**Background**

We sell small flying toys and want a palm-sized "mini UFO" drone that is flown by hand, without a transmitter. The player switches it on and tosses it. It then hovers, climbs away from a hand below and backs off from hands and walls. It should look like a bright silver flying saucer. Players will catch it, pat it and drop it down askew.

**Goals**

- Hover for 6 minutes on a charge, drawing no more than 10 W.
- Lift at least 1.25 times its own weight on a half-empty battery.
- Notice a hand 50 to 100 mm away, at any side or below.
- Keep an 8.6 mm rod, the size of a child's finger, off the propellers from every direction.
- Cut the power within 0.2 s if a propeller is blocked.
- Recharge in 90 minutes.

**Constraints**

- Volume: 200,000 a year.
- Size: at most 125 mm across and 60 mm high. Mass: at most 45 g.
- On-board supply: 3.7 V nominal.
- Charging: our existing 5 V USB lead, with a 2.0 x 0.6 mm barrel plug and a grip 8 mm across. The plug is pushed in with 15 N.
- Handling: 20 N inward anywhere on the edge, 15 N down on the crown, 5 N sideways on one foot.
- Use: indoors and dry.
- Maker: a toy firm with plastics moulding and forming, light metalwork, printing, painting and plating, electronics assembly and packing. Regular suppliers cover motors, batteries, fasteners, springs, textiles, rubber, foam and castings.

## Design

**What 45 grams and 10 watts allow**

Six minutes at 10 W is 1 Wh. A 3.7 V, 300 mAh lithium pouch holds 1.1 Wh and weighs 7.7 g. A 150 mAh cell would last about 3.3 minutes at that power, so it is out.

The mass budget is 34.5 g. Adding up estimated pieces gives nearer 38.4 g, so I size the lift on the heavier figure. I allow a tenth of the thrust for losses in the cage. Hover then needs 38.4 / 4 / 0.9 = 10.7 gf from each of four rotors.

Handling loads are far larger than flight loads: 20 N on the edge against 0.15 N of lift at a motor. Hands, not thrust, size the cage.

**Four fixed rotors**

A coaxial pair could fill a 125 mm cage with 115 mm propellers. Its disc area would be 2.6 times that of four 36 mm ones, and it would need less power. But it needs concentric drives and a separate means of tilting. Four fixed-pitch rotors steer by speed alone: thrust differences tilt the toy, and the torque difference between the two hands turns it. I accept the extra power.

The rotor axes stand 32.4 mm from the centre, on the diagonals. Neighbouring axes are 45.8 mm apart, which leaves 9.8 mm between tips. The outer tips pass 1.7 mm inside the rim's screw lugs.

**Motor and propeller**

Each propeller sits directly on a 6 x 15 mm brushed coreless motor. Estimated hover is 35,000 rpm at 0.45 mN m. Full throttle is 42,000 rpm at 0.63 mN m, for 15 gf.

The winding matters. At 17,000 rpm/V, full throttle takes 2.5 V for speed and 0.9 V for resistance, which a half-empty cell can give. A 13,500 rpm/V winding needs 3.1 V for speed alone and has too little left to drive the current.

The motor gives 0.6 mN m steadily and 2 mN m at peak, so full throttle is for bursts. The controller limits the cell to 6 A; the cell can give 7.5 A. The motor's own bearings carry the rotor, and there is no gearing.

**One frame, a cover and a dome**

Motors hung from the upper shell would need leads across the main seam. Instead, one lower frame carries rim, arms, motor cups, feet and a central pod for the cell. A small X-shaped cover traps motors and board. A lattice dome closes the top.

All three are injection-moulded ABS, which suits 200,000 a year and takes the mirror finish. Every opening in them runs out upward or downward, so the moulds need no slides. Walls have about one degree of draft, the dome's windows two.

**A rim to grab**

The rim is 2.3 mm thick and 3.6 mm high. Between an eye's shoulder and a strut it spans about 31 mm unsupported. Taken as a fixed beam, 20 N gives 20 x 31 / 8 = 77.5 N mm, or about 28 MPa on its tapered section; ABS yields near 40. A plain rim 1.2 mm thick would see about 90 MPa.

The feet are pegs under the motors. At a peg's 2.4 mm root, 5 N x 4.4 mm gives 16 MPa.

**A lattice that arches**

A flat cross from screw to screw would see over 200 MPa under 15 N: 7.5 N x 107.6 / 4 on a section modulus of 0.95 mm³. So the top is a dome of 92 mm radius, whose 3.7 mm spokes push outward into the four rim screws. Five rings tie the spokes together.

Ring spacing follows the finger rod. The dome's widest opening passes about 8.4 mm. The lower guard rings leave 8.35 mm between them.

**Seeing hands**

Ultrasonic transducers are typically 10 mm or more across, too large for this rim. Infrared emitters of 3 mm fit in 5.2 mm sleeves. Four look out at the rim and one looks down. One receiver looks up through the cover and hears the rim emitters' echoes; a second looks down.

Black TPE sleeves, shut behind the sensors, keep light from leaking straight across. Each rim sleeve is squeezed into an open-topped bed, and a finger on the dome stops it rising.

**Pod, board and charging**

The cell lies on 1 mm of foam, with 0.9 mm free above it for swelling. A 27 mm square board sits over it on four pins, its corners toward the motors.

The charge socket stands in a three-sided pocket. A back wall alone would see 15 N x 7.9 mm over 2.4 mm³, or 49 MPa. Side walls tie it to the pod wall and make a stiff U. The 8 mm plug grip passes under the rear sensor arm through a hollow in the middle guard ring.

**Wires**

Motor leads turn under each can, climb a duct in its cup and run inside the covered arm. Rim-emitter wires lie in grooves 1.4 mm wide, where pairs of nibs pinch them. The cell's leads rise through a notch in the board to a keyed plug, with slack for unplugging.

**Bought parts**

Motors, sensors, switch, sockets, cell with its plug and eight 1.4 x 5 mm tapping screws are bought.

**Assembly and repair**

1. Stick foam and cell into the pod.
2. Lower in the board with its soldered motors and eyes as one harness, then plug in the cell.
3. Fit the cover and drive four screws from below.
4. Press on the propellers, matching the pips on each blade to those on its strut.
5. Fit the dome and drive four screws from below.

Repair runs in reverse. Windows under each cup let a worn motor be pushed out, but its leads must be unsoldered.

**Check against the brief**

- **Size:** met; 111.6 mm over the eye hoods and 50.3 mm high.
- **Mass:** met on the 34.5 g budget and the 38.4 g estimate; to be weighed.
- **Hover:** to be tested. 300 mAh at 2.5 A is 7.2 minutes, and 2.5 A x 3.7 V is 9.3 W.
- **Supply:** met, 3.7 V.
- **Lift:** to be tested; 4 x 15 x 0.9 / 38.4 = 1.4 times the weight.
- **Hand sensing:** to be tested. The 50-degree beams leave 40 degrees between them, where response will be weaker, and each hood hides the top 0.55 mm of its lens. At 50 mm from the rim the gap is about 114 mm wide, so a whole hand can stand in it. If tests show that it goes unseen there, the rim needs more emitters or wider beams.
- **Toss, climb and backing off:** to be flown; the controller's software isn't in the model yet.
- **Finger rod:** missed. Top and underside are closed to it, but the slanting gap between outer guard ring and rim is 10.3 mm. It needs another ring.
- **Blocked propeller:** to be tested; the controller cuts all motors after 0.1 s.
- **Recharge:** to be tested; one hour at 0.3 A, plus the taper.
- **Edge, 20 N:** to be tested. Between eye and strut the rim sees about 28 MPa. At an eye, the sensor arm alone would see about 160 MPa at its wire groove, so it relies on the closed rim and dome. Their shares of the load must be worked out, and the arm widened if it still passes 40 MPa.
- **Crown, 15 N:** to be tested, after working out the arch's bending.
- **Foot, 5 N:** the peg holds at 16 MPa; cup and arm to be tested.
- **Charging lead:** plug size met; 15 N to be tested. The grip clears the arm by only 0.1 mm, so a slightly larger one will rub; the socket's axis must come lower.
- **Volume:** the moulded construction suits it; the labour, with 16 leads to solder per toy, isn't worked out yet.
- **Maker:** met; moulding, plating and electronics assembly are in-house, and regular suppliers cover TPE and foam.
- **Dry indoor use:** met; there are no seals.
- **Silver look:** met by metallising the three ABS mouldings.

Brushed motors wear, which is the price of their simple drive.

design.py (build123d, millimetres) builds the pieces and their assembly, and ends with product, the parts list, where each made piece names the folder of its shop programs. Its other words: bodies: what moves as one, the first standing still; joins: how the copies of a body hold; joints: a tree, each at 0 in the pose drawn; cables: drawn only; order: each copy with the way it comes from, and how far; show: about six seconds of the product at work; yearly: how many are made in a year; spec: the ratings, loads, sizes and flows of such a product; drives: what moves each axis; balances: it walks, flies, swims or balances. Part 1 of 2:

FILE: design.py
"""Hand-controlled mini UFO drone: a toy quadcopter in a metallised saucer cage."""
import math

from build123d import *


# ---------------------------------------------------------------- the whole
RIM_R = 55.5
HEIGHT = 50.3
SEAM = 27.8  # the dome meets the frame
DECK = 17.8  # the cover meets the frame; top of arms and guard rings
WALL = 1
DRAFT = 1
LEAN = math.tan(math.radians(DRAFT))
ROTOR_R = 32.4  # from the centre to each rotor
ROTOR_ANGLES = {"front left": 225, "front right": 315, "rear right": 45, "rear left": 135}
BLADE_ANGLES = {"front left": 43, "front right": 137, "rear right": 51, "rear left": 129}
EYE_ANGLES = (270, 0, 90, 180)
DIAGONAL = 45

# ---------------------------------------------------------------- screws, 1.4 x 5, self-tapping
SCREW_D, SCREW_L, SCREW_HEAD_D, SCREW_HEAD_H = 1.4, 5, 2.7, 1.16
PILOT_D, CLEAR_D, BOSS_D, LUG_D = 1.1, 1.6, 3, 3.4
RIM_SCREW_R = 53.8
COVER_SCREW_R = 22

# ---------------------------------------------------------------- dome
DOME_SPHERE = 92
DOME_WALL = 1.2
DOME_CORNER = 1.3
CROWN_R = 4
DOME_RINGS, DOME_RING_W = (11, 18.5, 26, 35.4, 45), 1.9
DOME_BAND_R = 52.4  # inner edge of the outermost band
BROAD_SPOKE, NARROW_SPOKE = 3.7, 2.4
WINDOW_CORNER, WINDOW_EDGE, WINDOW_DRAFT = 0.7, 0.25, 2  # the windows widen downward, toward the mould's core
SPOKE_RIB_W, SPOKE_RIB_H = 1, 0.7  # under each spoke
NOTCH_FROM, NOTCH_TO, NOTCH_H, NOTCH_CORNER = 11.5, 33, 2.8, 0.8  # degrees each side of an eye; height; upper corners
PIN_D, PIN_R, PIN_T, PIN_Z = 1.5, 53.3, 4.5, 26  # pilot pins astride each eye holder
FINGER_FROM, FINGER_W = 50.8, 1.5  # ends on top of each rim sleeve and stops it rising in its bed, without lifting the seam
DOME_PILOT_DEEP = 3.8

# ---------------------------------------------------------------- frame
RIM_Z, RIM_CREASE, RIM_TUCK = 24.2, 26.1, 0.5
RIM_IN_R, PIN_PLAY = 53.2, 0.15  # thick enough for a grip of 20 N anywhere
SHOULDER = ((51.5, 5.4), (52.6, 10))  # (outward, sideways): the rim swells round the dome's pins and joins the eye's holder
GUARD_RINGS = ((25.5, 1.3), (35, 2.6), (44.5, 1.7))  # radius, depth
GUARD_W = 1.15
HUB_R, HUB_BLEND = 16.6, 6
ARM_ROOT_W, ARM_END_W = 12.2, 5.4  # motor arm, at the centre and at the rotor
TRAY_Z, TRAY_T = 15.4, 1.2  # floor of the motor arms
POD_R, POD_Z, POD_EDGE, POD_WALL = 16.5, 3, 1.5, 1.1
POD_FLOOR = POD_Z + POD_WALL
CUP_R, CUP_Z, CUP_ROUND = 4.1, 4.4, 3
PEG_D, PEG_TIP_D = 2.4, 2.1
CUP_BORE, CUP_DRAFT = 6, 0.6  # at the ledge; it opens upward, clear of the can
CUP_LEAN = math.tan(math.radians(0.8))  # outside
CRUSH_GRIP, CRUSH_RIB_R, CRUSH_RIB_L = 0.1, 0.3, 7.6  # three straight ribs are so much under the can's size; the cover's cap stops it rising
CUP_FLOOR, CUP_STRAP, CUP_LEDGE, CUP_HAUNCH = 5.5, 3.3, 0.4, 0.9  # windows lie each side of the strap that carries the peg
STRAP_RIB_W, STRAP_RIB_H = 1, 1.2  # a rib on each edge makes the strap a channel, in which the motor's leads lie
DUCT_W, DUCT_REACH = 1.5, 3.8  # way for the motor's leads
STRUT_W, FORK_W = 3.2, 5.6  # the fork is wider for the screw's head
STRUT_TOP = ((43, DECK), (49.3, 19.9), (52.5, RIM_Z + 0.2))
STRUT_BOTTOM = ((42, 15.5), (50.3, 18.6), (54.9, RIM_Z + 0.2))
SPAR_W, SPAR_Z = 3.3, 16.1  # sensor arm
GROOVE_W, GROOVE_DEEP, GROOVE_FROM = 1.4, 0.7, 23.5  # for the eye's wires
NIBS, NIB_R, NIB_GAP = (31, 37), 0.4, 0.85  # pairs that pinch the two wires in the groove
POST_R, POST_D, POST_BORE, POST_Z = 20.5, 3.2, 1.3, 19.6  # hollow post on each sensor arm
EYE_Z, EYE_R = 22.1, 54.5  # axis and front face of each rim sleeve
HOLDER_W, HOOD_R, HOOD_Z = 7.1, 55.8, 23
CRADLE_FROM, CRADLE_TO, CRADLE_DRAFT = 47, 52.4, 2  # the sleeve's bed, open upward through the rim
LIP_Z = EYE_Z - 0.7  # the bed's rear wall takes a push on the sleeve, and the legs pass over it
HOLDER_SIDE = ((CRADLE_FROM + 0.1, LIP_Z), (48.6, LIP_Z), (SHOULDER[0][0] + 0.2, RIM_CREASE))
PORT_W, PORT_FACE, PORT_Z = 8.6, 16.7, 10.4  # block round the switch
REAR_PORT_Z = 8.5  # its twin round the socket reaches lower
PORT_SLOT, PORT_GAP, PORT_BAR = 5, 1.3, 1.1
POCKET_PLAY, POCKET_WALL, POCKET_Z = 0.1, 1.2, 13.5  # walls behind and beside the socket take the plug's forces
FLOOR_EYES = ((-6.1, -10.9), (6.1, 10.9))  # emitter, receiver
FLOOR_HOLE_D, COLLAR_R, COLLAR_H, COLLAR_PLAY = 4, 3.8, 0.9, 0.1
CELL_PLAY, CELL_RIB_W, CELL_RIB_H = 0.4, 1.3, 4
STRUT_PIPS = (38.3, 40)  # beside each motor, as many pips as on its propeller

# ---------------------------------------------------------------- cover
COVER_TOP, COVER_DOME_R, COVER_MOAT_Z = 25.2, 11.6, 22.1
COVER_LIP = ((12.7, 23.1), (13.5, 23.1))
COVER_SLOPE = ((16.6, 22.4), (23, 21.1), (ROTOR_R + 2, 19.9))
COVER_EDGE = 0.9
COVER_HOLE_D = 5.6
SLIT_W, SLIT_FROM, SLIT_TO = 1.2, 3.9, 10.6
CAP_HOLE_D, CAP_PLAY = 4.2, 0.1
TAB_REACH, TAB_Z = 17.7, 19.5
WIRE_GATE_W, WIRE_GATE_H = 4.8, 0.8
BOARD_POST_D, COVER_PILOT_DEEP = 3.5, 4.5

# ---------------------------------------------------------------- propeller
PROP_D = 36
HUB_D, HUB_H, HUB_Z = 3.4, 4.4, 23.2
PROP_BORE = 0.76  # 0.04 under the 0.8 shaft, as the motor's maker asks
PROP_VENT = 0.4  # the bore ends at the shaft's tip, which sets the propeller's height
BLADE_Z = 2.6  # middle of the blade above the hub's lower face
BLADE_T, BLADE_EDGE_T = 0.75, 0.4
BLADE_SLOPES = (0.56, 0.18)  # rise of the chord at the axis and at the tip
BLADE_STATIONS = tuple(zip((0, PROP_D / 2 + 0.5), BLADE_SLOPES))
BLADE_HALF = 4.4
BLADE_PLAN = ((0.6, 1.5), (4, 2.3), (8, 3.1), (12, 3.5), (15.6, 3.4), (17.2, 3), (17.8, 2))  # radius, half the chord
BLADE_PIPS, PIP_D, PIP_H = (3.6, 5.3), 1, 0.3
PIPS = {1: 1, -1: 2}  # one for anticlockwise, two for clockwise
ROTOR_HANDS = (1, -1, 1, -1)

# ---------------------------------------------------------------- motor: coreless, 6 x 15
MOTOR_D, MOTOR_L, SHAFT_D, SHAFT_E, NOSE_D = 6, 15, 0.8, 4.5, 2.2
MOTOR_Z = 21.9  # front face of the can
CAP_SEAT_Z = MOTOR_Z + 0.2  # the cap stops the can without bearing on it
CAP_Z = CAP_SEAT_Z + WALL

# ---------------------------------------------------------------- electrics
SLEEVE_D, SLEEVE_L, SLEEVE_SEAT = 5.2, 6, 4.8  # a black cup, shut behind the sensor
SLEEVE_GRIP, LENS_GRIP, LEG_HOLE_D = 0.4, 0.2, 0.45  # squeeze of the soft sleeve in its bed and round the lens; it closes on the legs too
LENS_D, LENS_H, FLANGE_D, FLANGE_H = 2.9, 4.5, 3.2, 0.6  # T-1 package
LEG_W, LEG_L, LEG_PITCH = 0.45, 3, 2.54
TOP_EYE_D, TOP_EYE_H, TOP_EYE_FLANGE, TOP_EYE_LIFT, TOP_EYE_PITCH = 5, 7, 5.8, 2.4, 1.9  # T-1 3/4 package
BOARD_Z, BOARD_W, BOARD_T, BOARD_CORNER = 16, 27, 0.8, 1.5
BOARD_TOP = BOARD_Z + BOARD_T
BOARD_NOTCH = ((BOARD_W / 2, -3.8), (BOARD_W / 2 - 1.2, 0), (BOARD_W / 2, 3.8))  # the cell's leads come up here
BOARD_PIN_XY, BOARD_PIN_D, BOARD_HOLE_D, BOARD_PIN_H, BOARD_SEAT_D = 11.9, 1.2, 1.5, 2.2, 2.5
LEAD_HOLE_D, FINE_HOLE_D, WIRE_HOLE_D, LEAD_TAIL = 0.9, 0.7, 0.6, 0.4
CELL_L, CELL_W, CELL_T, CELL_TAPE_L = 24, 16, 10, 2  # 101624 pouch
PAD_L, PAD_W, PAD_T, PAD_CORNER = 20, 12, 1, 1  # under the cell
CELL_Z = POD_FLOOR + PAD_T  # 0.9 stays free over the cell, which with the foam is its room to swell; no lead stands out there
CELL_SOCKET_X, CELL_SOCKET_L, CELL_SOCKET_W, CELL_SOCKET_H = 11.3, 5, 8, 2.2  # its mouth, and its body
CELL_PITCH, CELL_SOCKET_WALL, CELL_KEY, CELL_PLUG_GRIP = 2, 0.6, 1, 0.04
SOCKET_W, SOCKET_L, SOCKET_H, SOCKET_DEEP = 4.6, 7.3, 6.2, 6
SOCKET_AXIS, PLUG_GRIP_D = 4, 8  # from the board; the plug's grip passes under the sensor arm and a hollow in the middle guard ring
PLUG_D, PLUG_PIN_D = 2, 0.6  # 2.0 x 0.6 barrel plug of the USB charging lead
SOCKET_Y = PORT_FACE + 0.3  # its mouth
SOCKET_LEGS = ((0, -7.1), (0, -4.9), (-1.9, -4.9), (1.9, -4.9))  # centre pin, sleeve, two anchors
SOCKET_PINS = [(x, SOCKET_Y + y) for x, y in SOCKET_LEGS]
TOP_EYE_PINS = [(k * TOP_EYE_PITCH, 0) for k in (-1, 0, 1)]
EMITTER_LEGS = (LEG_PITCH / 2, -LEG_PITCH / 2)
RECEIVER_LEGS = (-LEG_PITCH / 2, 0, LEG_PITCH / 2)
FLOOR_EMITTER_PINS, FLOOR_RECEIVER_PINS = ([(x, y + leg) for leg in legs] for (x, y), legs in zip(FLOOR_EYES, (EMITTER_LEGS, RECEIVER_LEGS)))
FLOOR_LEG_L = BOARD_TOP + LEAD_TAIL - POD_FLOOR - SLEEVE_SEAT  # the floor sensors hang from the board on their own legs
WIRE_D, CELL_WIRE_D = 0.5, 1
CELL_BIGHT = 2.7  # the cell's leads bow aside so far, which lets the plug be lifted off its socket

# Holes for the motors' leads and top pads for the rim eyes' wires, as (outward, sideways) along their arms
MOTOR_PADS = ((14.3, 2.3), (14.3, -2.3))
EYE_PADS = ((12.1, 4.3), (12.1, -4.3))

# ---------------------------------------------------------------- slide switch, hung under the board's front edge
SWITCH_L = 8.5  # body length along the travel
SWITCH_W = 3.7  # body width
SWITCH_H = 3.5  # body height, along the lever
SWITCH_TURN = 90  # 0: lever up from the board, 90: lever level with the board
SWITCH_MID = 1.85  # depth of the body's middle below the board
SWITCH_LEVER = 4  # how far the lever stands out
SWITCH_LEVER_X = 2  # lever size along the travel
SWITCH_LEVER_Y = 1.5  # lever size across
SWITCH_TRAVEL = 2  # travel from one position to the next
SWITCH_WAYS = 2  # positions
SWITCH_PINS = [[-2.5, 0], [0, 0], [2.5, 0]]  # pins' places on the board, x and y
SWITCH_PEGS = []  # x of the frame's solder legs, if it has them
SWITCH_PIN = 0.6  # pin width
SWITCH_Y = -12
SWITCH_HOLES = [(x, SWITCH_Y + y) for x, y in SWITCH_PINS]

UP = (Align.CENTER, Align.CENTER, Align.MIN)
DOWN = (Align.CENTER, Align.CENTER, Align.MAX)
OUTWARD = (Align.MIN, Align.CENTER, Align.MIN)


def turned(angle, u, t=0):
    """x and y of a point that lies u outward and t sideways along the ray at that angle."""
    c, s = math.cos(math.radians(angle)), math.sin(math.radians(angle))
    return u * c - t * s, u * s + t * c


def dome_z(r, under=0):
    """Height of the dome's sphere at radius r, or of one that lies so far under it."""
    return HEIGHT - DOME_SPHERE + math.sqrt((DOME_SPHERE - under) ** 2 - r * r)


def radial_plane(angle):
    return Plane(origin=(0, 0, 0), x_dir=(*turned(angle, 1), 0), z_dir=(*turned(angle, 0, -1), 0))


def at_height(shapes, z):
    return shapes.filter_by(lambda s: abs(s.bounding_box().min.Z - z) < 1e-3 and s.bounding_box().size.Z < 1e-3)


# ================================================================ dome
def dome_windows():
    """The openings of one quarter, between two broad spokes."""
    with BuildSketch() as windows:
        Circle(DOME_BAND_R)
        for r in reversed(DOME_RINGS):
            Circle(r + DOME_RING_W / 2, mode=Mode.SUBTRACT)
            Circle(r - DOME_RING_W / 2)
        Circle(CROWN_R, mode=Mode.SUBTRACT)
        with Locations((0, BROAD_SPOKE / math.sqrt(2))):
            Rectangle(RIM_R, RIM_R, rotation=DIAGONAL, align=(Align.MIN, Align.MIN), mode=Mode.INTERSECT)
        with Locations((0, DOME_RINGS[0])):
            Rectangle(NARROW_SPOKE, RIM_R, align=(Align.CENTER, Align.MIN), mode=Mode.SUBTRACT)
        fillet(windows.vertices(), WINDOW_CORNER)
    return windows.sketch


def dome_openings():
    """The windows of one quarter as drafted bodies, each from its own highest edge down."""
    with BuildPart() as openings:
        for window in dome_windows().faces():
            radii = [math.hypot(v.X, v.Y) for v in window.vertices()]
            top, bottom = dome_z(min(radii)) + 0.2, dome_z(max(radii), DOME_WALL + SPOKE_RIB_H) - 0.2
            extrude(Plane.XY.offset(top) * window, top - bottom, dir=(0, 0, -1), taper=-WINDOW_DRAFT)
    return openings.part


def dome_notches():
    """The two slots between skirt and rim that flank one eye."""
    with BuildPart() as notches:
        for start in (90 + NOTCH_FROM, 90 - NOTCH_TO):
            with BuildSketch(radial_plane(start)):
                with Locations((RIM_R - DOME_WALL / 2, SEAM + NOTCH_H)):
                    Rectangle(DOME_WALL + 1, NOTCH_H + 1, align=(Align.CENTER, Align.MAX))
            revolve(revolution_arc=NOTCH_TO - NOTCH_FROM)
        fillet(at_height(notches.edges().filter_by(GeomType.LINE), SEAM + NOTCH_H), NOTCH_CORNER)
    return notches.part


def spoke_rib(start):
    """Follows the sphere under a spoke, from that radius out to the band."""
    first, last = (math.asin(r / DOME_SPHERE) for r in (start, DOME_BAND_R + 1.5))
    root, tip, centre = DOME_SPHERE - DOME_WALL / 2, DOME_SPHERE - DOME_WALL - SPOKE_RIB_H, (0, 0, HEIGHT - DOME_SPHERE)
    with BuildPart() as rib:
        with BuildSketch(Plane(origin=centre, x_dir=(0, 1, 0), z_dir=(math.cos(first), 0, -math.sin(first)))):
            Polygon((0.05 - SPOKE_RIB_W / 2, tip), (SPOKE_RIB_W / 2 - 0.05, tip), (SPOKE_RIB_W / 2 + 0.05, root), (-SPOKE_RIB_W / 2 - 0.05, root), align=None)
        revolve(axis=Axis(centre, (0, 1, 0)), revolution_arc=math.degrees(last - first))
    return rib.part


def dome_posts():
    """Screw bosses, pilot pins and the fingers over the eyes; all run up into the roof."""
    roof = dome_z(FINGER_FROM)
    with BuildPart() as posts:
        with PolarLocations(PIN_R, 4), Locations((0, PIN_T), (0, -PIN_T)):
            with Locations((0, 0, PIN_Z)):
                Cone(PIN_D / 2 - 0.12, PIN_D / 2, roof - PIN_Z, align=UP)
            with Locations((0, 0, SEAM + 0.2)):  # web to the skirt
                Box(1.3, 0.9, roof - SEAM, align=OUTWARD)
        chamfer(at_height(posts.edges(), PIN_Z), 0.3)
        with Locations((0, 0, SEAM)), PolarLocations(RIM_SCREW_R, 4, DIAGONAL):
            Cone(BOSS_D / 2 - 0.04, BOSS_D / 2 + 0.04, roof - SEAM, align=UP)
        with BuildPart() as fingers:
            with BuildSketch(Plane.XY.offset(roof)):
                with PolarLocations(FINGER_FROM, 4):
                    Rectangle(EYE_R - FINGER_FROM, FINGER_W, align=(Align.MIN, Align.CENTER))
            extrude(amount=EYE_Z + SLEEVE_D / 2 - roof, taper=DRAFT)
            chamfer(fingers.edges().group_by(Axis.Z)[0], 0.2)
        with Locations((0, 0, HEIGHT - DOME_SPHERE)):
            Sphere(DOME_SPHERE - DOME_WALL / 2, rotation=(0, 0, DIAGONAL / 2), mode=Mode.INTERSECT)
    return posts.part


def make_dome():
    skirt = dome_z(RIM_R) - SEAM
    outer, inner = RIM_R - skirt * LEAN, RIM_R - DOME_WALL - skirt * LEAN
    with BuildPart() as dome:
        with BuildSketch(radial_plane(DIAGONAL)) as section:
            with BuildLine():
                RadiusArc((0, HEIGHT), (outer, dome_z(outer)), DOME_SPHERE)
                Polyline((outer, dome_z(outer)), (RIM_R, SEAM), (RIM_R - DOME_WALL, SEAM), (inner, dome_z(inner, DOME_WALL)))
                RadiusArc((0, HEIGHT - DOME_WALL), (inner, dome_z(inner, DOME_WALL)), DOME_SPHERE - DOME_WALL)
                Line((0, HEIGHT - DOME_WALL), (0, HEIGHT))
            make_face()
            fillet(section.vertices().sort_by(Axis.X)[-2], DOME_CORNER)
        revolve()
        with PolarLocations(0, 4):
            add(dome_notches(), mode=Mode.SUBTRACT)
            add(spoke_rib(DOME_RINGS[0] - DOME_RING_W))
        with PolarLocations(0, 4, DIAGONAL):
            add(spoke_rib(SPOKE_RIB_W / 4))
        add(dome_posts())
        with Locations((0, 0, SEAM)), PolarLocations(RIM_SCREW_R, 4, DIAGONAL):
            Cylinder(PILOT_D / 2, DOME_PILOT_DEEP, align=UP, mode=Mode.SUBTRACT)
            Cone(PILOT_D / 2 + 0.2, PILOT_D / 2, 0.3, align=UP, mode=Mode.SUBTRACT)
        with PolarLocations(0, 4):
            add(dome_openings(), mode=Mode.SUBTRACT)
        web = dome.faces().filter_by(GeomType.SPHERE).sort_by(SortBy.AREA)[-1]
        chamfer([e for w in web.inner_wires() for e in w.edges()], WINDOW_EDGE)
    return dome.part


# ================================================================ frame
def body_outline(inset=0):
    """The X that the frame's tray and the cover share at the deck."""
    with BuildSketch() as outline:
        Circle(HUB_R - inset)
        with PolarLocations(0, 4, DIAGONAL):
            root, end = ARM_ROOT_W / 2 - inset, ARM_END_W / 2 - inset
            Polygon((0, -root), (ROTOR_R, -end), (ROTOR_R, end), (0, root), align=None)
        fillet(outline.vertices().filter_by(lambda v: math.hypot(v.X, v.Y) < HUB_R + 1 and abs(v.Y) > 1e-3), HUB_BLEND + inset)
    return outline.sketch


def pod_solid(inset=0):
    with BuildPart() as pod:
        with Locations((0, 0, POD_Z + inset)):
            high = DECK - POD_Z - inset
            Cone(POD_R - inset - high * LEAN, POD_R - inset, high, align=UP)
        fillet(pod.edges().group_by(Axis.Z)[0], POD_EDGE - inset)
    return pod.part


def motor_cup():
    """Cup, peg foot and the rib round the wire duct, about the rotor's axis."""
    with BuildPart() as cup:
        with BuildSketch(Plane.XZ) as section:
            low = CUP_R - (DECK - CUP_Z - CUP_ROUND) * CUP_LEAN
            Polygon((0, 0), (PEG_TIP_D / 2, 0), (PEG_D / 2, CUP_Z), (PEG_D / 2 + 0.3, CUP_Z), (0, CUP_Z + 1), align=None)
            fillet(section.vertices().group_by(Axis.Y)[1].sort_by(Axis.X)[0], 0.25)
            fillet(section.vertices().group_by(Axis.Y)[0].sort_by(Axis.X)[-1], 0.7)
            with BuildLine():
                Polyline((low, CUP_Z + CUP_ROUND), (CUP_R, DECK), (0, DECK), (0, CUP_Z), (PEG_D / 2 + 0.3, CUP_Z))
                TangentArc((low, CUP_Z + CUP_ROUND), (PEG_D / 2 + 0.3, CUP_Z), tangent=(-CUP_LEAN, -1))
            make_face()
        revolve()
        with BuildPart() as rib:
            with BuildSketch(Plane.XY.offset(TRAY_Z)):
                RectangleRounded(DUCT_REACH + WALL + 0.2, DUCT_W + 2 * WALL + 0.3, 1.3, align=(Align.MAX, Align.CENTER))
            extrude(amount=CUP_FLOOR - WALL - TRAY_Z, taper=DRAFT)
            fillet(rib.edges().group_by(Axis.Z)[0], 1)
    return cup.part


def motor_seat():
    """The room in a cup: seat with its lead-in, ledge, hollow under the can and wire duct."""
    bore, ledge = CUP_BORE / 2, MOTOR_Z - MOTOR_L
    hollow, mouth = bore - CUP_LEDGE, bore + (DECK - 0.5 - ledge) * math.tan(math.radians(CUP_DRAFT))
    with BuildPart() as seat:
        with BuildSketch(Plane.XZ):
            Polygon((0, CUP_FLOOR), (hollow - CUP_HAUNCH, CUP_FLOOR), (hollow - 0.02, CUP_FLOOR + CUP_HAUNCH), (hollow, ledge), (bore, ledge), (mouth, DECK - 0.5), (mouth + 0.2, DECK), (0, DECK), align=None)
        revolve()
        with BuildSketch(Plane.YZ):  # the strap's two ribs
            edge, top = CUP_STRAP / 2, CUP_FLOOR + STRAP_RIB_H
            for side in (1, -1):
                Polygon(*[(side * t, z) for t, z in ((edge - STRAP_RIB_W - 0.03, CUP_FLOOR), (edge, CUP_FLOOR), (edge - 0.02, top), (edge - STRAP_RIB_W, top))][::side], align=None)
        extrude(amount=bore, both=True, mode=Mode.SUBTRACT)
        with BuildPart(mode=Mode.SUBTRACT) as ribs:  # sharp crush ribs, each with its lead-in
            with BuildSketch(Plane.XY.offset(ledge)):
                with PolarLocations((MOTOR_D - CRUSH_GRIP) / 2 + CRUSH_RIB_R, 3):
                    RegularPolygon(CRUSH_RIB_R, 3, rotation=180)
            extrude(amount=CRUSH_RIB_L)
            chamfer(ribs.edges().group_by(Axis.Z)[-1], CRUSH_RIB_R / 3)
        with BuildSketch(Plane.XY.offset(DECK)):
            Rectangle(DUCT_REACH + 0.15, DUCT_W + 0.25, align=(Align.MAX, Align.CENTER))
        extrude(amount=CUP_FLOOR - DECK, taper=CUP_DRAFT)
    return seat.part


def side_profile(top, bottom, start):
    """An arm seen from the side: level from start, then two arcs that sweep up."""
    with BuildSketch(Plane.XZ) as profile:
        with BuildLine():
            Polyline(top[0], (start, top[0][1]), (start, bottom[0][1]), bottom[0])
            ThreePointArc(*top)
            ThreePointArc(*bottom)
            Line(top[-1], bottom[-1])
        make_face()
    return profile.sketch


def strut():
    """From a motor cup up to the rim, where it forks round the screw."""
    with BuildPart() as arm:
        extrude(side_profile(STRUT_TOP, STRUT_BOTTOM, ROTOR_R + 2), FORK_W, both=True)
        with BuildSketch(Plane.XY.offset(RIM_CREASE)):
            half = ((ROTOR_R, STRUT_W / 2 + 0.15), (GUARD_RINGS[2][0] + 1, STRUT_W / 2 + 0.15), (RIM_SCREW_R - 2, FORK_W / 2), (RIM_R, FORK_W / 2))
            Polygon(*[(u, -t) for u, t in half], *reversed(half), align=None)
        extrude(amount=TRAY_Z - 1 - RIM_CREASE, taper=DRAFT, mode=Mode.INTERSECT)
        inner, top = STRUT_TOP[-1]
        with BuildSketch(Plane.XY.offset(top)):  # the fork runs on up the inside of the rim, to the screw's lug
            with Locations((inner + 0.05, 0)):
                Rectangle(RIM_IN_R + 0.5 - inner, FORK_W - 0.15, align=(Align.MIN, Align.CENTER))
        extrude(amount=SEAM - top, taper=DRAFT)
    return arm.part


def shoulders():
    """The rim's swelling each side of an eye, seen from above."""
    with BuildSketch() as plan:
        half = (*SHOULDER, (RIM_IN_R + 0.4, SHOULDER[-1][1]), (EYE_R, SHOULDER[0][1]))
        Polygon(*reversed(half), *[(u, -t) for u, t in half], align=None)
    return plan.sketch


def spar():
    """A sensor arm with its hollow post and the eye's holder."""
    top = (STRUT_TOP[0], (46.6, 18.4), (49.6, 20))
    bottom = ((STRUT_TOP[0][0], SPAR_Z), (47.3, 16.9), (CRADLE_TO - 0.6, EYE_Z - 3.1))
    with BuildPart() as arm:
        extrude(side_profile(top, bottom, POST_R), SPAR_W / 2, both=True)
        with BuildSketch(Plane.XY.offset(SPAR_Z)):  # broad root, on which the wires pass the post
            half = ((HUB_R - 0.7, WIRE_GATE_W / 2), (POST_R + 1, WIRE_GATE_W / 2), (GROOVE_FROM + 0.5, SPAR_W / 2))
            Polygon(*[(u, -t) for u, t in half], *reversed(half), align=None)
        extrude(amount=DECK - SPAR_Z)
        with Locations((POST_R, 0, DECK)):
            Cylinder(POST_D / 2, POST_Z - DECK, align=UP)
        with BuildPart():
            with BuildSketch(Plane.YZ.offset(CRADLE_FROM)):
                waist = HOLDER_W / 2 - (RIM_CREASE - EYE_Z) * LEAN
                Polygon((-waist, EYE_Z), (waist, EYE_Z), (HOLDER_W / 2, RIM_CREASE), (-HOLDER_W / 2, RIM_CREASE), align=None)
                with Locations((0, EYE_Z)):
                    Circle(waist)
            extrude(amount=HOOD_R - CRADLE_FROM)
            with BuildSketch(Plane.XZ):
                Polygon(*HOLDER_SIDE, (HOOD_R, RIM_CREASE), (HOOD_R - 0.1, HOOD_Z), (EYE_R + 0.5, EYE_Z - 1), (EYE_R - 0.4, EYE_Z - 1),
                        (CRADLE_TO, EYE_Z - HOLDER_W / 2), (CRADLE_FROM + 0.2, EYE_Z - HOLDER_W / 2), align=None)
            extrude(amount=HOLDER_W, both=True, mode=Mode.INTERSECT)
        extrude(Plane.XY.offset(RIM_Z) * shoulders(), SEAM - RIM_Z, dir=(0, 0, 1), taper=DRAFT)
    return arm.part


def eye_cradle():
    """The sleeve's bed between the lip and the hood, open upward, and the wire groove that leads to it."""
    seat, flare = (SLEEVE_D - SLEEVE_GRIP) / 2, (SEAM - EYE_Z) * math.tan(math.radians(CRADLE_DRAFT))
    back, floor = EYE_R - SLEEVE_L, EYE_Z - seat
    with BuildPart() as room:
        with BuildSketch(Plane.YZ.offset(back - 1)):
            with Locations((0, EYE_Z)):
                Circle(seat)
            half = ((seat, EYE_Z), (seat + flare, SEAM - 0.3), (seat + flare + 0.3, SEAM))
            Polygon(*half, *[(-t, z) for t, z in reversed(half)], align=None)
        extrude(amount=SLEEVE_L + 2)
        with BuildSketch(Plane.XZ):  # lip and hood, with draft and a lead-in
            Polygon((back, floor - 0.1), (EYE_R - 0.1, floor - 0.1), (EYE_R, SEAM), (back - 0.35, SEAM), (back - 0.3, LIP_Z), (back - 0.03, LIP_Z - 0.3), align=None)
        extrude(amount=HOLDER_W, both=True, mode=Mode.INTERSECT)
        with Locations((GROOVE_FROM, 0, DECK - GROOVE_DEEP)):
            Box(STRUT_TOP[0][0] - GROOVE_FROM, GROOVE_W, 2 * GROOVE_DEEP, align=OUTWARD)
        with Locations(*[(u, side * (NIB_GAP / 2 + NIB_R), DECK - GROOVE_DEEP) for u in NIBS for side in (1, -1)]):
            Cylinder(NIB_R, 2 * GROOVE_DEEP, align=UP, mode=Mode.SUBTRACT)
        with Locations((POST_R, 0, SPAR_Z + WALL)):
            Cylinder(POST_BORE / 2, POST_Z - SPAR_Z, align=UP)
    return room.part


def eye_gap():
    """The gap under the hood, open downward."""
    with BuildPart() as room:
        with Locations((EYE_R - 0.3, 0, HOOD_Z)):
            Box(2, SLEEVE_D - SLEEVE_GRIP + 0.1, HOOD_Z - EYE_Z + 1.1, align=(Align.MIN, Align.CENTER, Align.MAX))
    return room.part


def screw_slot():
    """Room for a rim screw's head and driver, open downward and outward."""
    with BuildPart() as slot:
        with BuildSketch(Plane.XY.offset(RIM_CREASE)):
            with Locations((RIM_SCREW_R + 2, 0)):
                SlotCenterToCenter(4, LUG_D)
        extrude(amount=DECK - RIM_CREASE, taper=-CUP_DRAFT)
    return slot.part


def port_block(bottom):
    """Round the switch lever in front and the socket behind; a bar carries the sensor arm past the gap."""
    with BuildPart() as block:
        with BuildSketch(Plane.XY.offset(DECK)):
            with Locations((PORT_FACE, 0)):
                Rectangle(2.5, PORT_W, align=(Align.MAX, Align.CENTER))
        extrude(amount=bottom - DECK, taper=DRAFT)
        with Locations((PORT_FACE - 0.5, 0, SPAR_Z)):
            Box(0.5 + PORT_GAP + PORT_BAR, PORT_W - 0.2, DECK - SPAR_Z, align=OUTWARD)
    return block.part


def socket_pocket():
    """Three walls that rise from the pod's floor round the socket."""
    half, back = SOCKET_W / 2 + POCKET_PLAY, SOCKET_Y - SOCKET_L - POCKET_PLAY
    with BuildPart() as pocket:
        with BuildSketch(Plane.XY.offset(POCKET_Z)):
            with Locations((0, back - POCKET_WALL)):
                RectangleRounded(2 * (half + POCKET_WALL), POD_R - back + POCKET_WALL + 1, POCKET_WALL, align=(Align.CENTER, Align.MIN))
        extrude(amount=POD_FLOOR - POCKET_Z, taper=-CUP_DRAFT)
        with BuildSketch(Plane.XY.offset(POCKET_Z)):
            with Locations((0, back)):
                Rectangle(2 * half, POD_R, align=(Align.CENTER, Align.MIN))
        extrude(amount=POD_FLOOR - POCKET_Z, taper=CUP_DRAFT, mode=Mode.SUBTRACT)
        mouth = at_height(pocket.edges().filter_by(GeomType.LINE), POCKET_Z).filter_by(lambda e: abs(e.center().X) < half + 0.1 and e.center().Y > back - 0.1)
        chamfer(mouth, 0.2)
    return pocket.part


def frame_room():
    """All that is open upward: pod, motor arms, cups, port slots, grooves and cradles."""
    with BuildPart() as room:
        add(pod_solid(POD_WALL))
        add(socket_pocket(), mode=Mode.SUBTRACT)
        extrude(Plane.XY.offset(DECK) * body_outline(WALL), TRAY_Z - DECK)
        with PolarLocations(ROTOR_R, 4, DIAGONAL):
            add(motor_seat())
        with PolarLocations(0, 4):
            add(eye_cradle())
        for angle, floor in ((270, BOARD_Z - SWITCH_MID - SWITCH_LEVER_Y / 2 - 1), (90, BOARD_Z - SOCKET_H - 0.2)):
            with BuildSketch(Plane.XY.offset(DECK)):
                with PolarLocations(PORT_FACE + PORT_GAP, 1, angle):
                    Rectangle(4, PORT_SLOT + 0.1, align=(Align.MAX, Align.CENTER))
            extrude(amount=floor - DECK, taper=DRAFT)
    return room.part


def make_frame():
    with BuildPart() as frame:
        with BuildSketch(Plane.XZ):  # rim and guard rings
            Polygon((RIM_IN_R - 0.1, RIM_Z), (RIM_R - RIM_TUCK, RIM_Z), (RIM_R, RIM_CREASE), (RIM_R, SEAM), (RIM_IN_R, SEAM), align=None)
            for r, deep in GUARD_RINGS:
                with BuildSketch() as ring:
                    with Locations((r, DECK)):
                        Polygon((-GUARD_W / 2, 0), (deep * LEAN - GUARD_W / 2, -deep), (GUARD_W / 2 - deep * LEAN, -deep), (GUARD_W / 2, 0), align=None)
                    fillet(ring.vertices().group_by(Axis.Y)[0], 0.4)
        revolve()
        with Locations(Location((0, GUARD_RINGS[1][0], BOARD_Z - SOCKET_AXIS), (90, 0, 0))):  # way for the charging plug
            Cylinder(PLUG_GRIP_D / 2 + 0.2, 3 * GUARD_W, mode=Mode.SUBTRACT)
        with BuildPart():  # motor arms
            tray = extrude(Plane.XY.offset(DECK) * body_outline(), TRAY_Z - TRAY_T - DECK, taper=DRAFT)
            fillet(tray.edges().group_by(Axis.Z)[0], 0.6)
        add(pod_solid())
        with PolarLocations(ROTOR_R, 4, DIAGONAL):
            add(motor_cup())
        with PolarLocations(0, 4, DIAGONAL):
            add(strut())
        with PolarLocations(0, 4):
            add(spar())
        for angle, bottom in ((270, PORT_Z), (90, REAR_PORT_Z)):
            with PolarLocations(0, 1, angle):
                add(port_block(bottom))
        add(frame_room(), mode=Mode.SUBTRACT)
        with PolarLocations(0, 4):
            add(eye_gap(), mode=Mode.SUBTRACT)
        with PolarLocations(0, 4, DIAGONAL):
            add(screw_slot(), mode=Mode.SUBTRACT)
        with Locations((0, 0, RIM_CREASE)), PolarLocations(RIM_SCREW_R, 4, DIAGONAL):  # screw lugs
            Box(1.1, LUG_D, SEAM - RIM_CREASE, align=OUTWARD)
            with Locations((-0.05, 0)):
                Cylinder(LUG_D / 2 - 0.02, SEAM - RIM_CREASE, align=UP)
            Cylinder(CLEAR_D / 2, SEAM - RIM_CREASE, align=UP, mode=Mode.SUBTRACT)
        with PolarLocations(PIN_R, 4), Locations((0, PIN_T, SEAM), (0, -PIN_T, SEAM)):  # holes for the dome's pins
            Cone(PIN_D / 2 + PIN_PLAY - 0.15, PIN_D / 2 + PIN_PLAY - 0.1, SEAM - PIN_Z + 0.3, align=DOWN, mode=Mode.SUBTRACT)
        with Locations((0, 0, TRAY_Z)), PolarLocations(COVER_SCREW_R, 4, DIAGONAL):
            Cylinder(CLEAR_D / 2, TRAY_T, align=DOWN, mode=Mode.SUBTRACT)
        with Locations((0, 0, TRAY_Z)), GridLocations(2 * BOARD_PIN_XY, 2 * BOARD_PIN_XY, 2, 2):  # seats and pins for the board
            Cylinder(BOARD_SEAT_D / 2, BOARD_Z - TRAY_Z, align=UP)
            Cylinder(BOARD_PIN_D / 2, BOARD_Z - TRAY_Z + BOARD_PIN_H, align=UP)
        chamfer(at_height(frame.edges(), BOARD_Z + BOARD_PIN_H), 0.3)
        with Locations(*[(*turned(angle, u), DECK) for angle, hand in zip(ROTOR_ANGLES.values(), ROTOR_HANDS) for u in STRUT_PIPS[:PIPS[hand]]]):
            Cone(PIP_D / 2, PIP_D / 2 - 0.1, PIP_H, align=UP)
        with BuildSketch():  # windows in the cups' bottoms
            with PolarLocations(ROTOR_R, 4, DIAGONAL):
                Circle(CUP_BORE / 2 - CUP_LEDGE - 0.1)
                Rectangle(MOTOR_D, CUP_STRAP + 0.1, mode=Mode.SUBTRACT)
        extrude(amount=CUP_FLOOR + CUP_HAUNCH, mode=Mode.SUBTRACT)
        with BuildPart():  # collars with a lead-in for the floor sensors
            with Locations(*[(x, y, POD_FLOOR) for x, y in FLOOR_EYES]):
                Cone(COLLAR_R, COLLAR_R - COLLAR_H * LEAN, COLLAR_H, align=UP)
                Cone(SLEEVE_D / 2 + COLLAR_PLAY, SLEEVE_D / 2 + COLLAR_PLAY + 0.3, COLLAR_H, align=UP, mode=Mode.SUBTRACT)
            add(pod_solid(WALL / 2), mode=Mode.INTERSECT)
        with BuildSketch(Plane.XY.offset(POD_FLOOR)):  # round-nosed ribs, which with the pod's wall keep the cell in the middle
            nose, wall = CELL_W / 2 + CELL_PLAY, math.sqrt((POD_R - WALL / 2 - 0.2) ** 2 - FLOOR_EYES[1][0] ** 2)
            with PolarLocations(0, 2, 90), Locations(((nose + wall) / 2, FLOOR_EYES[1][0])):
                SlotOverall(wall - nose, CELL_RIB_W)
        extrude(amount=CELL_RIB_H, taper=DRAFT)
        with Locations(*[(x, y, POD_Z) for x, y in FLOOR_EYES]):
            Cylinder(FLOOR_HOLE_D / 2, POD_WALL, align=UP, mode=Mode.SUBTRACT)
    return frame.part


# ================================================================ cover
def cover_crown(under=0):
    """The cover's top as a turned body: domed centre, moat, lip and falling shoulders."""
    drop = lambda points: [(r, z - under) for r, z in points]
    with BuildPart() as crown:
        with BuildSketch(Plane.XZ):
            with BuildLine():
                top, moat = drop(((0, COVER_TOP), (COVER_DOME_R, COVER_MOAT_Z)))
                TangentArc(top, moat, tangent=(1, 0))
                lip = [(r + under * 0.4, z) for r, z in drop(COVER_LIP)]
                slope = drop(COVER_SLOPE)
                Polyline(moat, *lip, slope[0])
                ThreePointArc(*slope)
                Polyline(slope[-1], (slope[-1][0], DECK - 1), (0, DECK - 1), top)
            make_face()
        revolve()
    return crown.part


def cover_room():
    """All that is open downward: the hollow X, the seats of the motor cans and the wire gates."""
    with BuildPart() as room:
        extrude(Plane.XY.offset(DECK) * body_outline(WALL), COVER_TOP - DECK, taper=DRAFT)
        add(cover_crown(WALL), mode=Mode.INTERSECT)
        with Locations((0, 0, DECK)), PolarLocations(ROTOR_R, 4, DIAGONAL):
            Cone(MOTOR_D / 2 + CAP_PLAY, MOTOR_D / 2 + CAP_PLAY / 2, CAP_SEAT_Z - DECK, align=UP)
            Cone(MOTOR_D / 2 + 0.3, MOTOR_D / 2, 0.5, align=UP)
        with Locations((0, 0, DECK)), PolarLocations(HUB_R - 1.5, 4):
            Box(TAB_REACH - HUB_R + 2, WIRE_GATE_W, WIRE_GATE_H, align=OUTWARD)
    return room.part


def make_cover():
    with BuildPart() as cover:
        extrude(Plane.XY.offset(DECK) * body_outline(), COVER_TOP + 1 - DECK, taper=DRAFT)
        add(cover_crown(), mode=Mode.INTERSECT)
        rim = cover.edges().filter_by(lambda e: e.bounding_box().min.Z > DECK + 1 and HUB_R - 0.5 < math.hypot((e @ 0.5).X, (e @ 0.5).Y) < ROTOR_R - 1)
        fillet(rim, COVER_EDGE)
        with BuildPart() as caps:  # over the motors
            with Locations((0, 0, DECK)), PolarLocations(ROTOR_R, 4, DIAGONAL):
                Cone(CUP_R, CUP_R - (CAP_Z - DECK) * LEAN, CAP_Z - DECK, align=UP)
            fillet(caps.edges().group_by(Axis.Z)[-1], 0.7)
        with BuildPart() as tabs:  # over the port blocks
            with Locations((0, 0, DECK)), PolarLocations(HUB_R - 1.5, 2, 90):
                Box(TAB_REACH - HUB_R + 1.5, PORT_W, TAB_Z - DECK, align=OUTWARD)
            fillet(tabs.edges().group_by(Axis.Z)[-1], 0.4)
        add(cover_room(), mode=Mode.SUBTRACT)
        boss_top, post_top = COVER_SLOPE[1][1] - 0.4, COVER_SLOPE[0][1] - 0.65
        with Locations((0, 0, TRAY_Z)), PolarLocations(COVER_SCREW_R, 4, DIAGONAL):  # screw bosses
            Cone(BOSS_D / 2 - 0.03, BOSS_D / 2 + 0.04, boss_top - TRAY_Z, align=UP)
            Cylinder(PILOT_D / 2, COVER_PILOT_DEEP, align=UP, mode=Mode.SUBTRACT)
            Cone(PILOT_D / 2 + 0.2, PILOT_D / 2, 0.3, align=UP, mode=Mode.SUBTRACT)
        with Locations((0, 0, BOARD_TOP)), GridLocations(2 * BOARD_PIN_XY, 2 * BOARD_PIN_XY, 2, 2):  # posts that hold the board down
            Cone(BOARD_POST_D / 2 - 0.07, BOARD_POST_D / 2, post_top - BOARD_TOP + 0.1, align=UP)
            Cone(BOARD_HOLE_D / 2, BOARD_HOLE_D / 2 - 0.07, post_top - BOARD_TOP - 0.5, align=UP, mode=Mode.SUBTRACT)
        with BuildSketch(Plane.XY.offset(MOTOR_Z - 1)):
            Circle(COVER_HOLE_D / 2)
            with PolarLocations((SLIT_FROM + SLIT_TO) / 2, 4):
                SlotOverall(SLIT_TO - SLIT_FROM, SLIT_W)
            with PolarLocations(ROTOR_R, 4, DIAGONAL):
                Circle(CAP_HOLE_D / 2)
        extrude(amount=COVER_TOP - MOTOR_Z + 2, mode=Mode.SUBTRACT)
    return cover.part


# ================================================================ propellers
def blade_section(radius, slope, hand):
    """A lens across the blade; the leading edge is the high one."""
    rise = hand * slope * BLADE_HALF
    with BuildSketch(Plane.YZ.offset(radius)) as section:
        with BuildLine():
            edges = [[(side * BLADE_HALF, BLADE_Z + side * rise + up * BLADE_EDGE_T / 2) for side in (-1, 1)] for up in (1, -1)]
            for (a, b), up in zip(edges, (1, -1)):
                Bezier(a, (0, BLADE_Z + up * (BLADE_T * math.hypot(1, slope) - BLADE_EDGE_T / 2)), b)
            for a, b in zip(*edges):
                Line(a, b)
        make_face()
    return section.sketch


def propeller(hand):
    """hand 1 turns anticlockwise seen from above, -1 clockwise."""
    with BuildPart() as blade:
        loft([blade_section(radius, slope, hand) for radius, slope in BLADE_STATIONS], ruled=True)
        with BuildSketch():
            with BuildLine():
                edge = Spline(*[(r, -w) for r, w in BLADE_PLAN], (PROP_D / 2, 0), *reversed(BLADE_PLAN))
                Line(edge @ 1, edge @ 0)
            make_face()
        extrude(amount=2 * HUB_H, both=True, mode=Mode.INTERSECT)
        with Locations(*[(radius, 0, BLADE_Z) for radius in BLADE_PIPS[:PIPS[hand]]]):
            Cone(PIP_D / 2, PIP_D / 2 - 0.1, BLADE_T + PIP_H - 0.2, align=UP)
    with BuildPart() as prop:
        Cylinder(HUB_D / 2, HUB_H, align=UP)
        fillet(prop.edges().group_by(Axis.Z)[-1], 0.9)
        with PolarLocations(0, 2):
            add(blade.part)
        Cylinder(PROP_BORE / 2, MOTOR_Z + SHAFT_E - HUB_Z, align=UP, mode=Mode.SUBTRACT)
        Cylinder(PROP_VENT / 2, HUB_H, align=UP, mode=Mode.SUBTRACT)
        Cone(PROP_BORE / 2 + 0.25, PROP_BORE / 2, 0.35, align=UP, mode=Mode.SUBTRACT)
    return prop.part


def make_propeller_ccw():
    return propeller(1)


def make_propeller_cw():
    return propeller(-1)


# ================================================================ small made pieces
def sleeve(legs):
    """Its front face is z = 0. The sensor goes in from the front, legs first, down to the back wall, which lets no light through."""
    bore = (LENS_D - LENS_GRIP) / 2
    with BuildPart() as cup:
        with BuildSketch(Plane.XZ):
            Polygon((0, -SLEEVE_L), (SLEEVE_D / 2 - 0.3, -SLEEVE_L), (SLEEVE_D / 2, 0.3 - SLEEVE_L), (SLEEVE_D / 2, -0.3), (SLEEVE_D / 2 - 0.3, 0),
                    (bore + 0.3, 0), (bore, -0.3), (bore, FLANGE_H + 0.3 - SLEEVE_SEAT), (FLANGE_D / 2, FLANGE_H - SLEEVE_SEAT), (FLANGE_D / 2, -SLEEVE_SEAT), (0, -SLEEVE_SEAT), align=None)
        revolve()
        with Locations(*[(0, y, -SLEEVE_L) for y in legs]):
            Cylinder(LEG_HOLE_D / 2, SLEEVE_L - SLEEVE_SEAT, align=UP, mode=Mode.SUBTRACT)
    return cup.part


def make_sleeve():
    return sleeve(EMITTER_LEGS)


def make_receiver_sleeve():
    return sleeve(RECEIVER_LEGS)


def make_pad():
    with BuildPart() as pad:
        with BuildSketch():
            RectangleRounded(PAD_L, PAD_W, PAD_CORNER)
        extrude(amount=PAD_T)
    return pad.part


def make_board():
    with BuildPart() as board:
        with BuildSketch():
            RectangleRounded(BOARD_W, BOARD_W, BOARD_CORNER)
            with GridLocations(2 * BOARD_PIN_XY, 2 * BOARD_PIN_XY, 2, 2):
                Circle(BOARD_HOLE_D / 2, mode=Mode.SUBTRACT)
            with Locations(*SWITCH_HOLES, *SOCKET_PINS, *TOP_EYE_PINS):
                Circle(LEAD_HOLE_D / 2, mode=Mode.SUBTRACT)
            with BuildLine():
                mouth = ThreePointArc(*BOARD_NOTCH)
                Line(mouth @ 1, mouth @ 0)
            make_face(mode=Mode.SUBTRACT)
            with Locations(*FLOOR_EMITTER_PINS, *FLOOR_RECEIVER_PINS):
                Circle(FINE_HOLE_D / 2, mode=Mode.SUBTRACT)
            with Locations(*[turned(angle, *pad) for angle in ROTOR_ANGLES.values() for pad in MOTOR_PADS]):
                Circle(WIRE_HOLE_D / 2, mode=Mode.SUBTRACT)
        extrude(amount=BOARD_T)
    return board.part


# ================================================================ bought pieces
def make_motor_can():
    with BuildPart() as can:
        Cylinder(MOTOR_D / 2, MOTOR_L, align=DOWN)
        fillet(can.edges().group_by(Axis.Z)[-1], 0.4)
        with Locations((0, 0, 0.2)):
            Cylinder(NOSE_D / 2, 0.6)
        with Locations((0, 0, -MOTOR_L)):
            Cylinder(MOTOR_D / 2 - 0.5, 0.8, mode=Mode.SUBTRACT)  # the rear cap lies inside the rim
        with PolarLocations(MOTOR_D * 0.3, 3, 90):
            Hole(0.35, 0.6)  # vent dimples
        with Locations((0, 0, 0.5)):
            Hole(SHAFT_D / 2 + 0.03, MOTOR_L - 1.5)
    return can.part


def make_motor_shaft():
    with BuildPart() as shaft:
        with Locations((0, 0, SHAFT_E)):
            Cylinder(SHAFT_D / 2, SHAFT_E + MOTOR_L - 3, align=DOWN)
        chamfer(shaft.edges().group_by(Axis.Z)[-1], 0.1)
    return shaft.part


def optic(d, high, flange, legs, leg_length):
    """A round epoxy package that looks along +z; its base is z = 0."""
    with BuildPart() as package:
        Cylinder(d / 2, high, align=UP)
        fillet(package.edges().group_by(Axis.Z)[-1], d / 2 - 0.1)
        Cylinder(flange / 2, FLANGE_H, align=UP)
        with Locations(*[(0, y) for y in legs]):
            Box(LEG_W, LEG_W, leg_length, align=DOWN)
    return package.part


def make_emitter():
    return optic(LENS_D, LENS_H, FLANGE_D, EMITTER_LEGS, LEG_L)


def make_floor_emitter():
    return optic(LENS_D, LENS_H, FLANGE_D, EMITTER_LEGS, FLOOR_LEG_L)


def make_floor_receiver():
    return optic(LENS_D, LENS_H, FLANGE_D, RECEIVER_LEGS, FLOOR_LEG_L)


def make_top_receiver():
    """Its legs are cropped to end inside the board, over the cell."""
    return optic(TOP_EYE_D, TOP_EYE_H, TOP_EYE_FLANGE, [x for x, y in TOP_EYE_PINS], TOP_EYE_LIFT + BOARD_T - 0.1)


def make_cell():
    with BuildPart() as cell:
        with Locations((-CELL_TAPE_L / 2, 0, 0)):
            Box(CELL_L, CELL_W, CELL_T, align=UP)
        fillet(cell.edges().filter_by(Axis.X), 2)
        fillet(cell.faces().sort_by(Axis.X)[0].edges(), 1)
        with Locations(((CELL_L - CELL_TAPE_L) / 2, 0, CELL_T / 10)):  # protection board and thermistor under their tape
            Box(CELL_TAPE_L, CELL_W - 3, CELL_T * 0.4, align=OUTWARD)
        fillet(cell.faces().sort_by(Axis.X)[-1].edges(), 0.3)
    return cell.part

def cell_plug_outline():
    """One corner is cut off as a key; the leads leave at x = 0."""
    back, side, neck = CELL_SOCKET_WALL - CELL_SOCKET_L, CELL_SOCKET_W / 2 - CELL_SOCKET_WALL, CELL_PITCH + CELL_WIRE_D * 0.75
    with BuildSketch() as outline:
        Polygon((back, -side), (-CELL_SOCKET_WALL, -side), (-CELL_SOCKET_WALL, -neck), (0, -neck), (0, neck), (-CELL_SOCKET_WALL, neck), (-CELL_SOCKET_WALL, side),
                (back + CELL_KEY, side), (back, side - CELL_KEY), align=None)
    return outline.sketch


def make_cell_socket():
    with BuildPart() as socket:
        Box(CELL_SOCKET_L, CELL_SOCKET_W, CELL_SOCKET_H, align=(Align.MAX, Align.CENTER, Align.MIN))
        extrude(Plane.XY.offset(CELL_SOCKET_WALL / 2) * cell_plug_outline(), CELL_SOCKET_H, mode=Mode.SUBTRACT)
    return socket.part


def make_cell_plug():
    """It is pressed into its socket from above."""
    with BuildPart() as plug:
        with BuildSketch(Plane.XY.offset(CELL_SOCKET_WALL / 2)):
            offset(cell_plug_outline(), CELL_PLUG_GRIP / 2, kind=Kind.INTERSECTION)
        extrude(amount=CELL_SOCKET_H)
        chamfer(plug.edges().group_by(Axis.Z)[0], 0.2)
    return plug.part


def make_switch_body():
    run = SWITCH_TRAVEL * (SWITCH_WAYS - 1)
    with BuildPart() as body:
        with Locations(Location((0, 0, SWITCH_MID), (SWITCH_TURN, 0, 0))):
            Box(SWITCH_L - 0.4, SWITCH_W - 0.4, SWITCH_H)  # base
            with Locations((0, 0, 0.4)):
                Box(SWITCH_L, SWITCH_W, SWITCH_H - 0.8)  # steel frame folded round it
            with Locations((0, 0, SWITCH_H / 2)):
                Box(SWITCH_LEVER_X + run + 0.2, SWITCH_LEVER_Y + 0.2, 2, mode=Mode.SUBTRACT)
        with Locations(*[(x, y, -BOARD_T - LEAD_TAIL) for x, y in SWITCH_PINS]):
            Box(SWITCH_PIN, 0.4, 2, align=UP)
        for x in SWITCH_PEGS:
            with Locations((x, 0, -1)):
                Box(0.3, 1.1, 4)
    return body.part


def make_switch_lever():
    with BuildPart() as lever:
        with Locations(Location((-SWITCH_TRAVEL * (SWITCH_WAYS - 1) / 2, 0, SWITCH_MID), (SWITCH_TURN, 0, 0))):
            with Locations((0, 0, SWITCH_H / 2 - 0.95)):
                Box(SWITCH_LEVER_X, SWITCH_LEVER_Y, SWITCH_LEVER + 0.95, align=(Align.CENTER, Align.CENTER, Align.MIN))
    return lever.part


def make_socket():
    """Its mouth lies at y = 0 and faces +y; it seats on the board at z = 0."""
    with BuildPart() as socket:
        Box(SOCKET_W, SOCKET_L, SOCKET_H, align=(Align.CENTER, Align.MAX, Align.MIN))
        with Locations(Location((0, -SOCKET_DEEP, SOCKET_AXIS), (-90, 0, 0))):
            Cylinder(PLUG_D / 2 + 0.15, SOCKET_DEEP, align=UP, mode=Mode.SUBTRACT)
            Cylinder(PLUG_PIN_D / 2, SOCKET_DEEP - 0.8, align=UP)
        with Locations(*SOCKET_LEGS):
            Box(0.6, 0.3, BOARD_T + LEAD_TAIL, align=DOWN)
    return socket.part


def make_screw():
    with BuildPart() as screw:
        with BuildSketch(Plane.XZ):
            Polygon((0, -SCREW_L), (0.15, -SCREW_L), (SCREW_D / 2, 0.8 * SCREW_D - SCREW_L), (SCREW_D / 2, 0), (SCREW_HEAD_D / 2, 0), (SCREW_HEAD_D / 2, 0.67), (0.95, SCREW_HEAD_H), (0, SCREW_HEAD_H), align=None)
        revolve()
        with Locations((0, 0, SCREW_HEAD_H)), PolarLocations(0, 2, 0, 180):  # cross recess
            Box(1.4, 0.35, 0.7, align=DOWN, mode=Mode.SUBTRACT)
    return screw.part


# ================================================================ places
def on_ray(angle, u, z, spin=0):
    return Location((*turned(angle, u), z), (0, 0, angle + spin))


def rim_eye(angle, back=0):
    return on_ray(angle, EYE_R - back, EYE_Z) * Rotation(0, 90, 0)


def floor_eye(k, back=0):
    return Location((*FLOOR_EYES[k], POD_FLOOR + back), (0, 180, 0))


def prop_place(name):
    return Location((*turned(ROTOR_ANGLES[name], ROTOR_R), HUB_Z), (0, 0, BLADE_ANGLES[name]))


FLIP = Rotation(0, 180, 0)

if __name__ == "__main__":
    can, shaft, cup, emitter, screw = make_motor_can(), make_motor_shaft(), make_sleeve(), make_emitter(), make_screw()
    ccw, cw = make_propeller_ccw(), make_propeller_cw()
    assembly = Compound(children=[
        Location((0, 0, 0)) * make_frame(),  # Frame-1
        Location((0, 0, 0)) * make_cover(),  # Cover-1
        Location((0, 0, 0)) * make_dome(),  # Dome-1
        *[on_ray(a, ROTOR_R, MOTOR_Z) * can for a in ROTOR_ANGLES.values()],  # Motor can
        *[on_ray(a, ROTOR_R, MOTOR_Z) * shaft for a in ROTOR_ANGLES.values()],  # Motor shaft
        *[prop_place(name) * ccw for name in ("front left", "rear right")],  # Propeller CCW
        *[prop_place(name) * cw for name in ("front right", "rear left")],  # Propeller CW
        *[rim_eye(a) * cup for a in EYE_ANGLES],  # Sleeve
        floor_eye(0) * cup,  # Sleeve-5
        floor_eye(1) * make_receiver_sleeve(),  # Receiver sleeve-1
        *[rim_eye(a, SLEEVE_SEAT) * emitter for a in EYE_ANGLES],  # Infrared emitter
        floor_eye(0, SLEEVE_SEAT) * make_floor_emitter(),  # Floor emitter-1
        floor_eye(1, SLEEVE_SEAT) * make_floor_receiver(),  # Floor receiver-1
        Location((0, 0, BOARD_Z)) * make_board(),  # Control board-1
        Location((0, 0, BOARD_TOP + TOP_EYE_LIFT), (0, 0, 90)) * make_top_receiver(),  # Top receiver-1
        Location((0, SWITCH_Y, BOARD_Z)) * FLIP * make_switch_body(),  # Switch body-1
        Location((0, SWITCH_Y, BOARD_Z)) * FLIP * make_switch_lever(),  # Switch lever-1
        Location((0, SOCKET_Y, BOARD_Z)) * FLIP * make_socket(),  # Charge socket-1
        Location((CELL_SOCKET_X, 0, BOARD_TOP)) * make_cell_socket(),  # Cell socket-1
        Location((CELL_SOCKET_X, 0, BOARD_TOP)) * make_cell_plug(),  # Cell plug-1
        Location((0, 0, CELL_Z)) * make_cell(),  # Cell-1
        Location((-CELL_TAPE_L / 2, 0, POD_FLOOR)) * make_pad(),  # Cell pad-1
        *[on_ray(a, COVER_SCREW_R, TRAY_Z - TRAY_T) * FLIP * screw for a in ROTOR_ANGLES.values()],  # Screw
        *[on_ray(a, RIM_SCREW_R, RIM_CREASE) * FLIP * screw for a in ROTOR_ANGLES.values()],  # Screw
    ])


# ================================================================ wiring
def way(angle, *steps):
    """Points of a wire along the ray at that angle: (outward, sideways, z), then its heading in the same terms."""
    return [["frame", [*turned(angle, u, t), z], [*turned(angle, du, dt), dz]] for (u, t, z), (du, dt, dz) in steps]


def motor_lead(angle, pad, colour):
    """From the rear cap, round under the can, up the duct, and along the arm past the screw boss and the board's post."""
    side, turn = math.copysign(1, pad[1]), 1.6
    duct, cap, beside, lane = ROTOR_R - MOTOR_D / 2 - 0.4, MOTOR_Z - MOTOR_L + 0.4, side * 0.32, side * (BOSS_D / 2 + 0.45)
    steps = [((duct + 2 * turn, beside, cap), (0, 0, -1)), ((duct + turn, beside, cap - turn + 0.1), (-1, 0, 0)), ((duct, beside, cap), (0, 0, 1)),
             ((duct, beside, TRAY_Z + 0.2), (0, 0, 1)), ((duct - 2, beside, DECK - 0.2), (-1, 0, 0)), ((COVER_SCREW_R + 0.8, lane, DECK), (-1, 0, 0)),
             ((COVER_SCREW_R - 3.5, pad[1], BOARD_TOP + 1.8), (-1, 0, 0)), ((pad[0] + 1.8, pad[1], BOARD_TOP + 1.8), (-1, 0, 0)), ((*pad, BOARD_TOP), (0, 0, -1))]
    return {"d": WIRE_D, "finish": colour + " pvc", "through": way(angle, *steps)}


def eye_lead(angle, pad, leg):
    """From the emitter's leg down into the groove, past the hollow post, in under the cover's edge and on to its pad."""
    side, low = math.copysign(1, leg), DECK + WIRE_D / 2 + 0.1
    groove, beside, lane = DECK - GROOVE_DEEP + WIRE_D / 2 + 0.1, side * WIRE_D / 2, side * (POST_D / 2 + 0.35)
    steps = [((EYE_R - SLEEVE_SEAT - LEG_L, leg, EYE_Z), (-1, 0, 0)), ((GUARD_RINGS[2][0] - 5.5, beside, groove), (-1, 0, 0)),
             ((GROOVE_FROM + 6, beside, groove), (-1, 0, 0)), ((GROOVE_FROM + 2, beside, low + 0.1), (-1, 0, 0)), ((POST_R + 0.8, lane, low), (-1, 0, 0)),
             ((HUB_R - 1.2, lane, low), (-1, 0, 0)), ((*pad, BOARD_TOP + WIRE_D / 2), (-1, side * 1.5, -0.2))]
    return {"d": WIRE_D, "finish": "black pvc", "through": way(angle, *steps)}


def cell_lead(t, d, colour):
    """Along the protection board into a slack bight, up through the board's notch and over into the plug."""
    turn, entry = 3 * CELL_WIRE_D, BOARD_TOP + (CELL_SOCKET_H + CELL_SOCKET_WALL) / 2
    side, bend, face, riser = math.copysign(1, t), 3.3 * d, (CELL_L + CELL_TAPE_L + d) / 2, CELL_SOCKET_X + turn
    bight, low, high = t + side * CELL_BIGHT, CELL_Z + CELL_T / 2, entry - turn
    steps = [((face, t / 2, low - bend), (0, side, 0)), ((face, bight - side * bend, low - bend), (0, side, 0)), ((face, bight, low), (0, 0, 1)),
             (((face + riser) / 2, (bight + t) / 2, (low + high) / 2), (riser - face, t - bight, 1.8)),
             ((riser, t, high), (0, 0, 1)), ((CELL_SOCKET_X, t, entry), (-1, 0, 0))]
    return {"d": d, "finish": colour + " pvc", "through": way(0, *steps)}


MOTOR = "coreless motor 6 x 15, fast winding, shaft 0.8, 3.7 V 5 W, 63000 rpm"
SWITCH = "slide switch SPDT, 8.5 x 3.7, 2 mm travel, lever 4, right angle, pins cropped to 1.2"
LEAD_COLOURS = (("black", "white"), ("red", "blue")) * 2
PROPS = ("Propeller CCW-1", "Propeller CW-1", "Propeller CCW-2", "Propeller CW-2")
ROTORS = [f"{name} rotor" for name in ROTOR_ANGLES]
EMITTER = "infrared LED, T-1 (3 mm), 940 nm, beam 50 degrees, 1.3 V, pulses of 50 mA, 0.03 W mean"
CELL_CONNECTOR = "keyed low battery connector, 3 ways at 2 mm, 6.5 A"
RIM_EYES = [(f"Infrared emitter-{k}", f"Sleeve-{k}") for k in range(1, 5)]
FLOOR_PAIRS = [("Floor emitter-1", "Sleeve-5"), ("Floor receiver-1", "Receiver sleeve-1")]
ABOVE, BELOW = [0, 0, 1], [0, 0, -1]


def spin(turns):
    """All four rotors, each in its own sense; turns is given a rotor."""
    return {rotor: 360 * n for rotor, n in zip(ROTORS, turns)}


product = {
    "name": "Hand-controlled mini UFO drone",
    "yearly": 200000,
